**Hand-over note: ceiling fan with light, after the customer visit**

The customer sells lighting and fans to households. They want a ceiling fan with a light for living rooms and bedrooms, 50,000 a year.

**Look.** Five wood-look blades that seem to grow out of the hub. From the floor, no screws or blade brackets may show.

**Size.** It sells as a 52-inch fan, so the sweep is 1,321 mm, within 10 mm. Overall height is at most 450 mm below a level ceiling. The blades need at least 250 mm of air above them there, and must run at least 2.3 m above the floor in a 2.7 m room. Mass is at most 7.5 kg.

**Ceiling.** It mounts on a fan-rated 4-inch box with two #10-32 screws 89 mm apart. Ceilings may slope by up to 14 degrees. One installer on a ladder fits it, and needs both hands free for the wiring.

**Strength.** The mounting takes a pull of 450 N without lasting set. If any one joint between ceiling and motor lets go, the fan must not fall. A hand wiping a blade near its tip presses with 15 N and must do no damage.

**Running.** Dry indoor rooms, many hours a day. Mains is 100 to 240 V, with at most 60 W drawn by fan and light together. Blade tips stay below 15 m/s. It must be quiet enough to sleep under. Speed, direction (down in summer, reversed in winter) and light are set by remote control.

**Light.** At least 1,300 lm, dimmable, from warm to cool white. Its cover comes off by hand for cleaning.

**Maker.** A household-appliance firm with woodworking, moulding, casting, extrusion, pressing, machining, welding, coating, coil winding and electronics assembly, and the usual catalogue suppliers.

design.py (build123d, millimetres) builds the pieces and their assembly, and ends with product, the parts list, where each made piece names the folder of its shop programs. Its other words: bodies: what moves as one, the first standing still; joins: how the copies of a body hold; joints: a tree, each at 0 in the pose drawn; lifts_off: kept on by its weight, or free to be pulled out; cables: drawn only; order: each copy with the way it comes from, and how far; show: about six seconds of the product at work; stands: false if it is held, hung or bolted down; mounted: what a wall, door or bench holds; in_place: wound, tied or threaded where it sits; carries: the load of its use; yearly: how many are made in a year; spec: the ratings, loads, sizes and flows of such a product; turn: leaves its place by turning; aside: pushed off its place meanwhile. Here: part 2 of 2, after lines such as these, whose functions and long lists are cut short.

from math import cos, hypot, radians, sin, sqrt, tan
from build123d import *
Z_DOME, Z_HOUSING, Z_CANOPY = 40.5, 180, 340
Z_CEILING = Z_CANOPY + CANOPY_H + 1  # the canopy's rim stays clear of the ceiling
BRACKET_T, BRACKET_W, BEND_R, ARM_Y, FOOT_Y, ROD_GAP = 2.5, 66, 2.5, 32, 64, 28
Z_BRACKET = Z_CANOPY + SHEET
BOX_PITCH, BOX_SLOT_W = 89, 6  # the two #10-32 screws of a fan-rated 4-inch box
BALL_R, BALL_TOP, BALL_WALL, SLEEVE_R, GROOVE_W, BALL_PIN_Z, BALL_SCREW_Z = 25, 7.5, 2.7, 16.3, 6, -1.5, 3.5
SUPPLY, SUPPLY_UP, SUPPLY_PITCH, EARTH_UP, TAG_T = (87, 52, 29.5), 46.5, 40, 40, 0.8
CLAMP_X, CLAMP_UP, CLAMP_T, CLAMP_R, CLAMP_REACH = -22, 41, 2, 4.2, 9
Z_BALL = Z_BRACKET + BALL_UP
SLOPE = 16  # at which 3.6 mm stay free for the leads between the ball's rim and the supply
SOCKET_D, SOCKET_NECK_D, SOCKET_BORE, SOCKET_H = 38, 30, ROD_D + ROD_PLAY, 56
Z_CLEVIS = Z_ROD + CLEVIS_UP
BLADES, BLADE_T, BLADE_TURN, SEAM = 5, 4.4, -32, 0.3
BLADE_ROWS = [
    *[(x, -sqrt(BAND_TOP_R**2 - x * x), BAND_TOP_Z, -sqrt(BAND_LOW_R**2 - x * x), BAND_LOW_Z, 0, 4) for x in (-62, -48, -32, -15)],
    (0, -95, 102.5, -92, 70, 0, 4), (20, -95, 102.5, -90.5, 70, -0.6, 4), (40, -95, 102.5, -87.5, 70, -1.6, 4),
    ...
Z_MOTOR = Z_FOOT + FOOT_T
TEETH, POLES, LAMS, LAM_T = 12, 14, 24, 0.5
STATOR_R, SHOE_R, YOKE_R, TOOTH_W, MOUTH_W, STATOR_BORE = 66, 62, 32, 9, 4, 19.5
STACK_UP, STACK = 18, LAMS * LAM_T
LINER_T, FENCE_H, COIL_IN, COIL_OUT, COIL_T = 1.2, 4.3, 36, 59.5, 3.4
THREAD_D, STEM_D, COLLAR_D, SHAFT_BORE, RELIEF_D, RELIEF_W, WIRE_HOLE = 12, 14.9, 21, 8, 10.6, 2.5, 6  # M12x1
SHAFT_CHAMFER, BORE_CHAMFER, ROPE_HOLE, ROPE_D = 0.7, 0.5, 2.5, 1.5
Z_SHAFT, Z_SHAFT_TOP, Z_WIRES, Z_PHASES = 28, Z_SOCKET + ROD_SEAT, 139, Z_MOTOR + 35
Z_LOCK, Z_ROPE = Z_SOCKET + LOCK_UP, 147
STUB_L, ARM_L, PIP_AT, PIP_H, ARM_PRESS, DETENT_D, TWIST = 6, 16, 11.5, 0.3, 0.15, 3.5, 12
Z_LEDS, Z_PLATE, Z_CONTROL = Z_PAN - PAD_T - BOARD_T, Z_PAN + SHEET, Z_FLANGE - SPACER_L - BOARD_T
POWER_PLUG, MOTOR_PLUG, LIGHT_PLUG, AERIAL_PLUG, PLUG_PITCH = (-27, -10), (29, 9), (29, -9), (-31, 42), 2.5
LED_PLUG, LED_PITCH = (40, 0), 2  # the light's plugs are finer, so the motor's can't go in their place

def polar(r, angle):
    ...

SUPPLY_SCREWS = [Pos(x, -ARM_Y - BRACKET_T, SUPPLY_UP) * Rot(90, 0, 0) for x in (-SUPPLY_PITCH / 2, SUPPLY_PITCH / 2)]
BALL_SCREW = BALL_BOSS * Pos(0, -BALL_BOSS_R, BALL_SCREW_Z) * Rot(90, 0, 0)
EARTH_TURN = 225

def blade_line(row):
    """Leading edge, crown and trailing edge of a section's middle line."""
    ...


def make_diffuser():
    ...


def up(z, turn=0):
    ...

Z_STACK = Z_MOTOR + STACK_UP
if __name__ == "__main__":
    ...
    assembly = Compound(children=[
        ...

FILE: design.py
        up(Z_DOME) * make_diffuser(),  # Diffuser-1
    ])


def copies(name, count):
    return [f"{name}-{k + 1}" for k in range(count)]


def made(name, material, finish):
    return {name: {"folder": name.lower().replace(" ", "_"), "material": material, "finish": finish}}


def put(names, way, travel, **more):
    return {"put": names.split(", ") if isinstance(names, str) else names, "from": way, "travel": travel, **more}

TOP, BELOW, BLACK, WOOD, STEEL = (0, 0, 1), (0, 0, -1), "#1c1c1e paint", "#7a3f1e paint", "steel DC01"
LOWERED = {name: (0, 0, -90) for name in ("Canopy-1", "Trim ring-1", *copies("Trim magnet", 2))}
ROTOR = ["Lower cover-1", "Upper cover-1", "Rotor ring-1", "Wave spring-1", *copies("Rotor magnet", POLES), *copies("Cover screw", 5),
         *copies("Bearing outer ring", 2), *copies("Blade", BLADES), *copies("Cover washer", 5),
         *copies("Blade washer", 10), *copies("Blade spring washer", 10), *copies("Blade screw", 10)]
BUSHES = copies("Phase bush", 2) + copies("Wire bush", 2)
HANGING_PARTS = [
    "Downrod-1", "Hanger ball-1", "Ball pin-1", "Ball screw-1", "Coupling cover-1", "Grommet-1", "Socket-1", "Flange-1", "Clevis pin-1", "Clevis washer-1",
    "Cotter-1", "Set screw-1", "Lock pin-1", "Rope stop-1", "Earth tag-2", "Earth washer-2", "Earth screw-2", *copies("Side nut", 2), "Housing-1", "Plate washer-1", "Control board-1", "Shaft-1", "Fixing plate-1",
    "Lock washer-1", "Shaft nut-1", *BUSHES, "Light pan-1", "LED board-1", "Diffuser-1", *copies("Side screw", 2), *copies("Housing screw", 6),
    *copies("Standoff", 3), *copies("Board screw", 3), *copies("Lamination", LAMS), *copies("Insulator", 2), *copies("Coil", TEETH),
    *copies("Stack rivet", 3), "Thermal pad-1", *copies("Bearing inner ring", 2), *copies("Pan screw", 3), *copies("LED screw", 6), *copies("LED nut", 6)]

EAST, WEST, NORTH, SOUTH = (1, 0, 0), (-1, 0, 0), (0, 1, 0), (0, -1, 0)
Z_SUPPLY, Z_COILS = Z_BRACKET + SUPPLY_UP, Z_STACK + STACK + LINER_T + 1.3


def wire(d, finish, on_ceiling=(), on_fan=()):
    """A lead through (point, direction) stops."""
    return {"d": d, "finish": finish, "through": [["ceiling", *stop] for stop in on_ceiling] + [["fan", *stop] for stop in on_fan]}


def from_the_house(angle):
    """One core of the house's cable, out of the ceiling and through the clamp."""
    y, z, _ = Vector(ARM_Y + BRACKET_T + CLAMP_R + 0.1, Z_BRACKET + CLAMP_UP + CLAMP_REACH) + polar(1.7, angle)
    return [((-38, y - 10, Z_CEILING + 5), BELOW), ((-38, y - 4, z + 5), BELOW), *[((CLAMP_X + x, y, z), EAST) for x in (-7, 7)]]


def down_the_rod(x, side):
    """From above the ball, past the rod's two pins and the lock pin, and down the shaft."""
    return [((x, 6 * side, Z_BALL + BALL_TOP), BELOW), ((x, 6 * side, Z_CLEVIS), BELOW), *[((2.5 * side, x, z), BELOW) for z in (Z_SHAFT_TOP, Z_ROPE + 5)]]


def to_the_board(x, side):
    """Down the rod and out of the shaft's window."""
    return [*down_the_rod(x, side), *[((-r, side, Z_WIRES + 0.8 * x), WEST) for r in (5, 10)]]


def into_the_shaft(plug, pitch, pin, y):
    """From a pin of a plug on the control board into the shaft's bore."""
    z = Z_WIRES + 1.3 * pin
    return [((plug[0] + pin * pitch, -plug[1], Z_CONTROL), BELOW), ((10, y, z), WEST), ((5, y, z), WEST), ((1.4 * pin, y, Z_WIRES - 6), BELOW)]


def at_tooth(tooth, r, side, way):
    return [Vector(v).rotate(Axis.Z, 360 / TEETH * tooth) for v in ((r, 7.3 * side, Z_COILS), way)]


def link(a, leaves, b, enters):
    """From one side of a coil round the stator's hub to one side of another."""
    between = [at_tooth(k, YOKE_R - 3, 0, NORTH) for k in range(a + (leaves > 0), b + (enters > 0))]
    return wire(0.7, "copper", on_fan=[at_tooth(a, COIL_IN, leaves, WEST), *between, at_tooth(b, COIL_IN, enters, EAST)])


PHASES = (0, 1, 6, 7), (4, 5, 10, 11), (8, 9, 14, 15)  # teeth in series; the three ends are joined in star
SENSE = 1, -1, -1, 1  # the middle two coils of a phase are wound backward, so that all four add up
EARTH_TAG = 11, ARM_Y + BRACKET_T + TAG_T / 2, Z_BRACKET + EARTH_UP
CABLES = [
    *[wire(2.8, f"{colour} plastic", [*from_the_house(angle), ((34, 39, Z_SUPPLY + 3 + k), EAST), ((54 + k, 8, Z_SUPPLY + 3), SOUTH), ((SUPPLY[0] / 2, y, Z_SUPPLY), WEST)])
      for angle, k, y, colour in ((30, 3, -18, "brown"), (150, 0, -10, "blue"))],
    wire(2.8, "green plastic", [*from_the_house(270), ((22, 39, EARTH_TAG[2] + 4), BELOW), (EARTH_TAG, WEST)]),  # the house's earth goes to the bracket first
    wire(2, "green plastic", [((SUPPLY[0] / 2, -2, Z_SUPPLY), EAST), ((50, 22, Z_SUPPLY), NORTH), ((33, 41, Z_SUPPLY - 4), WEST), (EARTH_TAG, WEST)]),
    wire(2, "green plastic", [(EARTH_TAG, EAST), ((33, 39, Z_BALL + 20), EAST), ((36, 22, Z_BALL + 12), WEST)],
         [*to_the_board(0, 1), ((-14, -6, Z_WIRES + 4), SOUTH), ((*polar(SOCKET_NECK_D / 2 + TAG_T / 2, EARTH_TURN), Z_LOCK - 11), TOP)]),
    *[wire(1.6, f"{colour} plastic", [((-SUPPLY[0] / 2, 3 * pin - 8, Z_SUPPLY), WEST), ((-40, 2 * pin - 8, Z_BALL + 12), EAST)],
           [*to_the_board(0.9 * pin, -1), ((POWER_PLUG[0] + pin * PLUG_PITCH / 2, -POWER_PLUG[1], Z_CONTROL), TOP)]) for pin, colour in ((-1, "red"), (1, "black"))],
    *[wire(1.3, f"{colour} plastic", on_fan=[*into_the_shaft(MOTOR_PLUG, PLUG_PITCH, pin, -0.7), ((1.4 * pin, -0.7, Z_PHASES + 6), BELOW),
                                             *[((r * side, pin, Z_PHASES), (side, 0, 0)) for r in (5, 11)], at_tooth(phase[0], COIL_IN, -1, EAST)])
      for pin, side, colour, phase in zip((-1, 0, 1), (1, -1, -1), ("red", "grey", "yellow"), PHASES)],
    *[link(phase[k], SENSE[k], phase[k + 1], -SENSE[k + 1]) for phase in PHASES for k in range(3)], link(7, 1, 11, 1), link(11, 1, 15, 1),
    *[wire(1.3, f"{colour} plastic", on_fan=[*into_the_shaft(LIGHT_PLUG, LED_PITCH, pin, 0.7), ((1.4 * pin, 0.7, Z_SHAFT), BELOW), ((20, -pin * LED_PITCH, Z_SHAFT - 7), EAST),
                                             ((LED_PLUG[0], -pin * LED_PITCH, Z_LEDS), TOP)]) for pin, colour in zip((-1, 0, 1), ("yellow", "red", "white"))],
    # Aerial: a coaxial lead up the rod, whose last quarter wave is bare of its screen and lies in the canopy's open top
    wire(1.1, "black plastic", [*[((*polar(68, a), Z_CEILING - 4), (*polar(1, a + 90), 0)) for a in (-165, -115, -65, -20)], ((54, 14, Z_BALL + 22), BELOW), ((30, 14, Z_BALL + 12), WEST)],
         [*to_the_board(1.8, 1), ((-26, -22, Z_WIRES + 4), SOUTH), ((AERIAL_PLUG[0], -AERIAL_PLUG[1], Z_CONTROL), TOP)]),
    # Safety rope: from the joist to a stop on the motor's shaft, below every joint of the suspension
    wire(ROPE_D, "steel", [((47, 12, Z_CEILING + 5), BELOW), ((49, 10, Z_BALL + 24), BELOW), ((20, 8, Z_BALL + 12), WEST)],
         [*down_the_rod(-1.9, 1), *[((0, STEM_D / 2 + y, Z_ROPE), NORTH) for y in (-3, 5)]])]

product = {
    "name": "Ceiling fan with LED light",
    "yearly": 50000,
    "pieces": {
        **made("Blade", "ABS", WOOD),  # dip-printed grain under a clear coat

        **made("Canopy", STEEL, BLACK), **made("Coupling cover", STEEL, BLACK), **made("Housing", STEEL, BLACK), **made("Light pan", STEEL, BLACK),
        **made("Trim ring", "ABS", "#1c1c1e plastic"), **made("Downrod", "mild steel S235", BLACK), **made("Diffuser", "PC", "opal white plastic"),
        **made("Bracket", "steel S355MC", "zinc steel"), **made("Hanger ball", "PA6-GF30", "black plastic"),
        **made("Socket", "mild steel S235", "zinc steel"), **made("Flange", STEEL, "zinc steel"),
        **made("Plate washer", STEEL, "zinc steel"), **made("Fixing plate", STEEL, "zinc steel"),
        **made("Shaft", "mild steel S235", "steel"), **made("Rotor ring", "mild steel S235", "zinc steel"),
        **made("Lamination", "electrical steel M400-50A", "steel"),
        **made("Insulator", "PA6-GF30 V0", "white plastic"),
        **made("Lower cover", "aluminium A380", BLACK), **made("Upper cover", "aluminium A380", BLACK),
        **made("Control board", "FR4", "green"),  # worked by a bought radio remote and the wall switch
        **made("LED board", "FR4", "white"),
        **made("Thermal pad", "silicone", "grey rubber"),  # a filled grade that conducts heat
        "Coil": {"bought": "enamelled copper wire 0.63 mm, 150 turns", "material": "copper", "finish": "copper", "grams": 27},
        "Rotor magnet": {"bought": "ferrite arc magnet Y30, 28 x 18 x 5.15", "material": "ferrite", "finish": "dark grey plastic", "grams": 12.5},
        "Wave spring": {"bought": "wave spring washer 34.5 x 28, 3 mm free, 60 N at 2 mm", "material": "spring steel", "finish": "blackened steel", "grams": 1.5},

        "Power supply": {"bought": "cased power supply 100-240 V to 24 V 60 W, with fuse, overload and overheat protection, and screw terminals L, N and earth", "finish": "black plastic", "grams": 200,
                         "threads": [{"male": False, "d": 3, "pitch": 0.5, "from": (place * up(-BRACKET_T)).position, "to": (place * up(-BRACKET_T - 8)).position} for place in SUPPLY_SCREWS]},
        "Grommet": {"bought": "grommet 27 x 30", "material": "rubber", "finish": "black rubber"},
        "Wire bush": {"bought": "rubber wire grommet 6 x 4.8, 4.2 long", "material": "rubber", "finish": "black rubber"},
        "Phase bush": {"bought": "rubber wire grommet 6 x 4.8, 6.5 long", "material": "rubber", "finish": "black rubber"},
        "Cable clamp": {"bought": "nylon P-clip cable clamp 6.4 mm, M3 hole", "material": "PA6", "finish": "white plastic"},
        "Clevis pin": {"bought": "clevis pin ISO2341 B 6x45", "material": "steel", "finish": "zinc steel"},
        "Lock pin": {"bought": "slotted spring pin ISO8752 3x30", "material": "spring steel", "finish": "blackened steel"},
        "Rope stop": {"bought": "crimped stop sleeve for 1.5 mm wire rope", "material": "copper", "finish": "copper"},
        "Ceiling screw": {"bought": "pan head machine screw #10-32 x 3/4 inch", "material": "steel", "finish": "zinc steel"},
        "Cotter": {"bought": "split pin ISO1234 1.6x12", "material": "steel", "finish": "zinc steel"},
        "Earth tag": {"bought": "ring terminal M4", "material": "brass", "finish": "brass"},
        "Lock washer": {"bought": "toothed lock washer DIN6797 A 13", "material": "spring steel", "finish": "zinc steel"},
        "Blade washer": {"bought": "wide washer ISO7093 5.3 x 15", "material": "steel", "finish": "zinc steel"},
        **{name: {"bought": part, "material": "spring steel", "finish": "zinc steel"} for part, names in {
            "toothed lock washer DIN6798 A 4.3": ("Earth washer", "Canopy washer"),  # the teeth earth the canopy through its coat
            "spring lock washer DIN127 B 4": ("Cover washer",), "spring lock washer DIN127 B 5": ("Blade spring washer", "Ceiling spring washer")}.items() for name in names},
        # Machine screws that have no lock washer or lock nut come with a locking patch
        **{name: {"bought": part} for part, names in {
            "BEARING 6202": ("Bearing inner ring", "Bearing outer ring"), "MAGNET 6x5": ("Trim magnet",), "ISO2338 6x40": ("Ball pin",),
            "RIVET 4x12": ("Stack rivet",),  # named by its grip: 18 long before it is set
            "ISO4032 M3": ("LED nut",), "STANDOFF M3x25": ("Standoff",), "ISO4035 M12x1": ("Shaft nut",), "ISO4026 M5x8": ("Set screw",),
            "ISO7089 M5": ("Ceiling washer",), "ISO7089 M6": ("Clevis washer",),
            "ISO7045 M3x8": ("Supply screw", "Clamp screw", "Board screw", "LED screw"), "ISO7045 M4x6": ("Earth screw", "Canopy screw", "Pan screw"),
            "ISO7045 M4x8": ("Housing screw",), "ISO7045 M4x10": ("Cover screw", "Side screw"), "ISO4032 M4": ("Side nut",),
            "TAPPING 2.9x9.5": ("Ball screw",),  # the blunt-ended form, to spare the wires
            "ISO7045 M5x12": ("Blade screw",)}.items() for name in names}},
    "bodies": {"ceiling": ["Bracket-1"], "fan": HANGING_PARTS, "rotor": ROTOR},
    "joins": [
        ["Socket-1", "Flange-1", "weld"],  # fillet under the flange
        ["Lock pin-1", "Socket-1", "press"], ["Rotor ring-1", "Lower cover-1", "glue"], ["Coupling cover-1", "Housing-1", "rests"],
        ["Diffuser-1", "Light pan-1", "snap"],  # a twist lock whose pips snap into the pan
        *[[name, "Shaft-1", "press"] for name in copies("Lamination", LAMS) + copies("Bearing inner ring", 2) + BUSHES],
        *[[name, "Flange-1", "press"] for name in copies("Standoff", 3)],
        *[[name, "Rotor ring-1", "glue"] for name in copies("Rotor magnet", POLES)],
        *[[name, "Insulator-1", "linked"] for name in copies("Coil", TEETH)],  # wound round tooth and both insulators
        *[[name, other, how] for name in copies("Trim magnet", 2) for other, how in (("Trim ring-1", "glue"), ("Canopy-1", "magnet"))]],
    "joints": [
        {"name": "swivel", "type": "ball", "on": "ceiling", "moves": "fan", "at": (0, 0, Z_BALL), "axis": TOP, "lifts_off": True,
         "range": {"tilt": [-SLOPE, SLOPE], "lean": [-SLOPE, SLOPE], "turn": [-1, 1]}},  # turn is the tab's play in its groove
        {"name": "spin", "type": "hinge", "on": "fan", "moves": "rotor", "at": (0, 0, Z_MOTOR), "axis": BELOW}],
    "cables": CABLES,
    "order": [
        {"group": "stack", "steps": [
            {"put": ["Lamination-1"]}, *[put(name, TOP, 10) for name in copies("Lamination", LAMS)[1:]],
            put(copies("Stack rivet", 3), TOP, 20)]},  # their second heads are formed in place
        {"group": "stator", "steps": [
            {"put": ["Shaft-1"]}, put("@stack", TOP, 100),
            put("Phase bush-1", EAST, 10), put("Phase bush-2", WEST, 10), put("Insulator-1", TOP, 100), put("Insulator-2", BELOW, 80), {"put": copies("Coil", TEETH), "in_place": "wound"},
            put("Bearing inner ring-1, Bearing outer ring-1", BELOW, 70), put("Bearing inner ring-2, Bearing outer ring-2", TOP, 80)]},
        {"group": "coupling", "steps": [
            {"put": ["Socket-1"]}, put("Flange-1", BELOW, 30), *[put(f"Earth {name}-2", (*polar(1, EARTH_TURN), 0), 40) for name in ("tag", "washer", "screw")],
            put(copies("Standoff", 3), TOP, 30),
            put("Control board-1", BELOW, 20), put(copies("Board screw", 3), BELOW, 20)]},
        {"group": "light", "steps": [  # built at the factory; it twists on and off the fixing plate as one
            {"put": ["Light pan-1"]}, put("Thermal pad-1", BELOW, 20), put("LED board-1", BELOW, 20),
            put(copies("LED screw", 6), BELOW, 20), put(copies("LED nut", 6), TOP, 20)]},
        {"group": "trim", "steps": [{"put": ["Trim ring-1"]}, put(copies("Trim magnet", 2), TOP, 15)]},
        {"group": "cover", "steps": [{"put": ["Coupling cover-1"]}, put("Grommet-1", TOP, 15)]},
        {"group": "hanger", "steps": [  # the canopy's screws stay loose until its keyholes are raised and twisted over them
            {"put": ["Bracket-1"]}, *[put(f"Earth {name}-1", NORTH, 30) for name in ("tag", "washer", "screw")],
            *[put(copies(f"Ceiling {name}", 2), BELOW, 25) for name in ("washer", "spring washer", "screw")],
            *[put(copies(f"Canopy {name}", 2), BELOW, 15) for name in ("washer", "screw")]]},
        {"put": ["Lower cover-1"]}, put("Rotor ring-1", TOP, 40), put(copies("Rotor magnet", POLES), TOP, 40), put("Wave spring-1", TOP, 50),
        put("@stator", TOP, 100), put("Upper cover-1", TOP, 90), *[put(copies(f"Cover {name}", 5), TOP, 20) for name in ("washer", "screw")],
        put("Wire bush-1", EAST, 10), put("Wire bush-2", WEST, 10), put("Rope stop-1", NORTH, 20),
        put("@coupling", TOP, 40), put("Lock pin-1", NORTH, 40), put("Set screw-1", EAST, 50),  # screwed on before its leads are plugged in
        *[step for k in range(BLADES) for step in (  # each blade is screwed on before the next is offered up
            put(f"Blade-{k + 1}", BELOW, 80), *[put(copies(f"Blade {name}", 10)[2 * k:2 * k + 2], BELOW, 20) for name in ("washer", "spring washer", "screw")])],
        put("Housing-1", TOP, 120), put("Plate washer-1", TOP, 50), put(copies("Housing screw", 6), TOP, 20),
        put("Downrod-1", TOP, 50), put("Clevis pin-1", EAST, 50), put("Clevis washer-1", WEST, 20), {"put": ["Cotter-1"], "in_place": "opened"},
        *[put(f"Side {name}-{k}", way, 20) for k, way in ((1, NORTH), (2, SOUTH)) for name in ("nut", "screw")],
        put("@cover", TOP, 200), put("@trim", TOP, 50), put("Canopy-1", TOP, 50), put("Hanger ball-1", TOP, 80),
        put("Ball pin-1", EAST, 50, aside={**LOWERED, "Hanger ball-1": (0, 0, -20)}), put("Ball screw-1", BALL_SCREW.z_axis.direction, 20, aside=LOWERED),
        # The bracket is on the ceiling first, and the fan is lifted into it
        {"put": ["@hanger"], "path": [(0, 0, -22), (90, 0, 0)], "aside": LOWERED},
        put("Power supply-1", EAST, 90, aside=LOWERED), put(copies("Supply screw", 2), SOUTH, 30, aside=LOWERED),
        put("Cable clamp-1", NORTH, 30, aside=LOWERED), put("Clamp screw-1", NORTH, 30, aside=LOWERED),
        put("Fixing plate-1", BELOW, 20), put("Lock washer-1", BELOW, 20), put("Shaft nut-1", BELOW, 20),
        put("@light", BELOW, 40), put(copies("Pan screw", 3), BELOW, 20),
        put("Diffuser-1", BELOW, 30, turn={"at": (0, 0, 0), "axis": BELOW, "angle": TWIST})],
    "show": [{"light": True, "seconds": 1}, {"move": {"spin": 1440}, "seconds": 5, "steady": True}],
    "carries": [{"on": ["Shaft-1"], "newtons": 450}],
    "spec": {"size": [None, None, Z_CEILING], "grams": 6500, "volts": 230, "watts": 54, "mates": [["Bracket-1", f"holes {BOX_PITCH}"]],
             "loads": [{"joint": "spin", "newton_metres": 1.5},  # a jolt above the drive's 1.1 N m
                       {"on": "Blade-1", "newtons": 15, "way": BELOW, "at": Vector(blade_line(BLADE_ROWS[-6])[1]).rotate(Axis.Z, BLADE_TURN)}]},  # a hand that wipes the tip
    "stands": False,
    "mounted": ["Bracket-1", *copies("Ceiling screw", 2)],
}
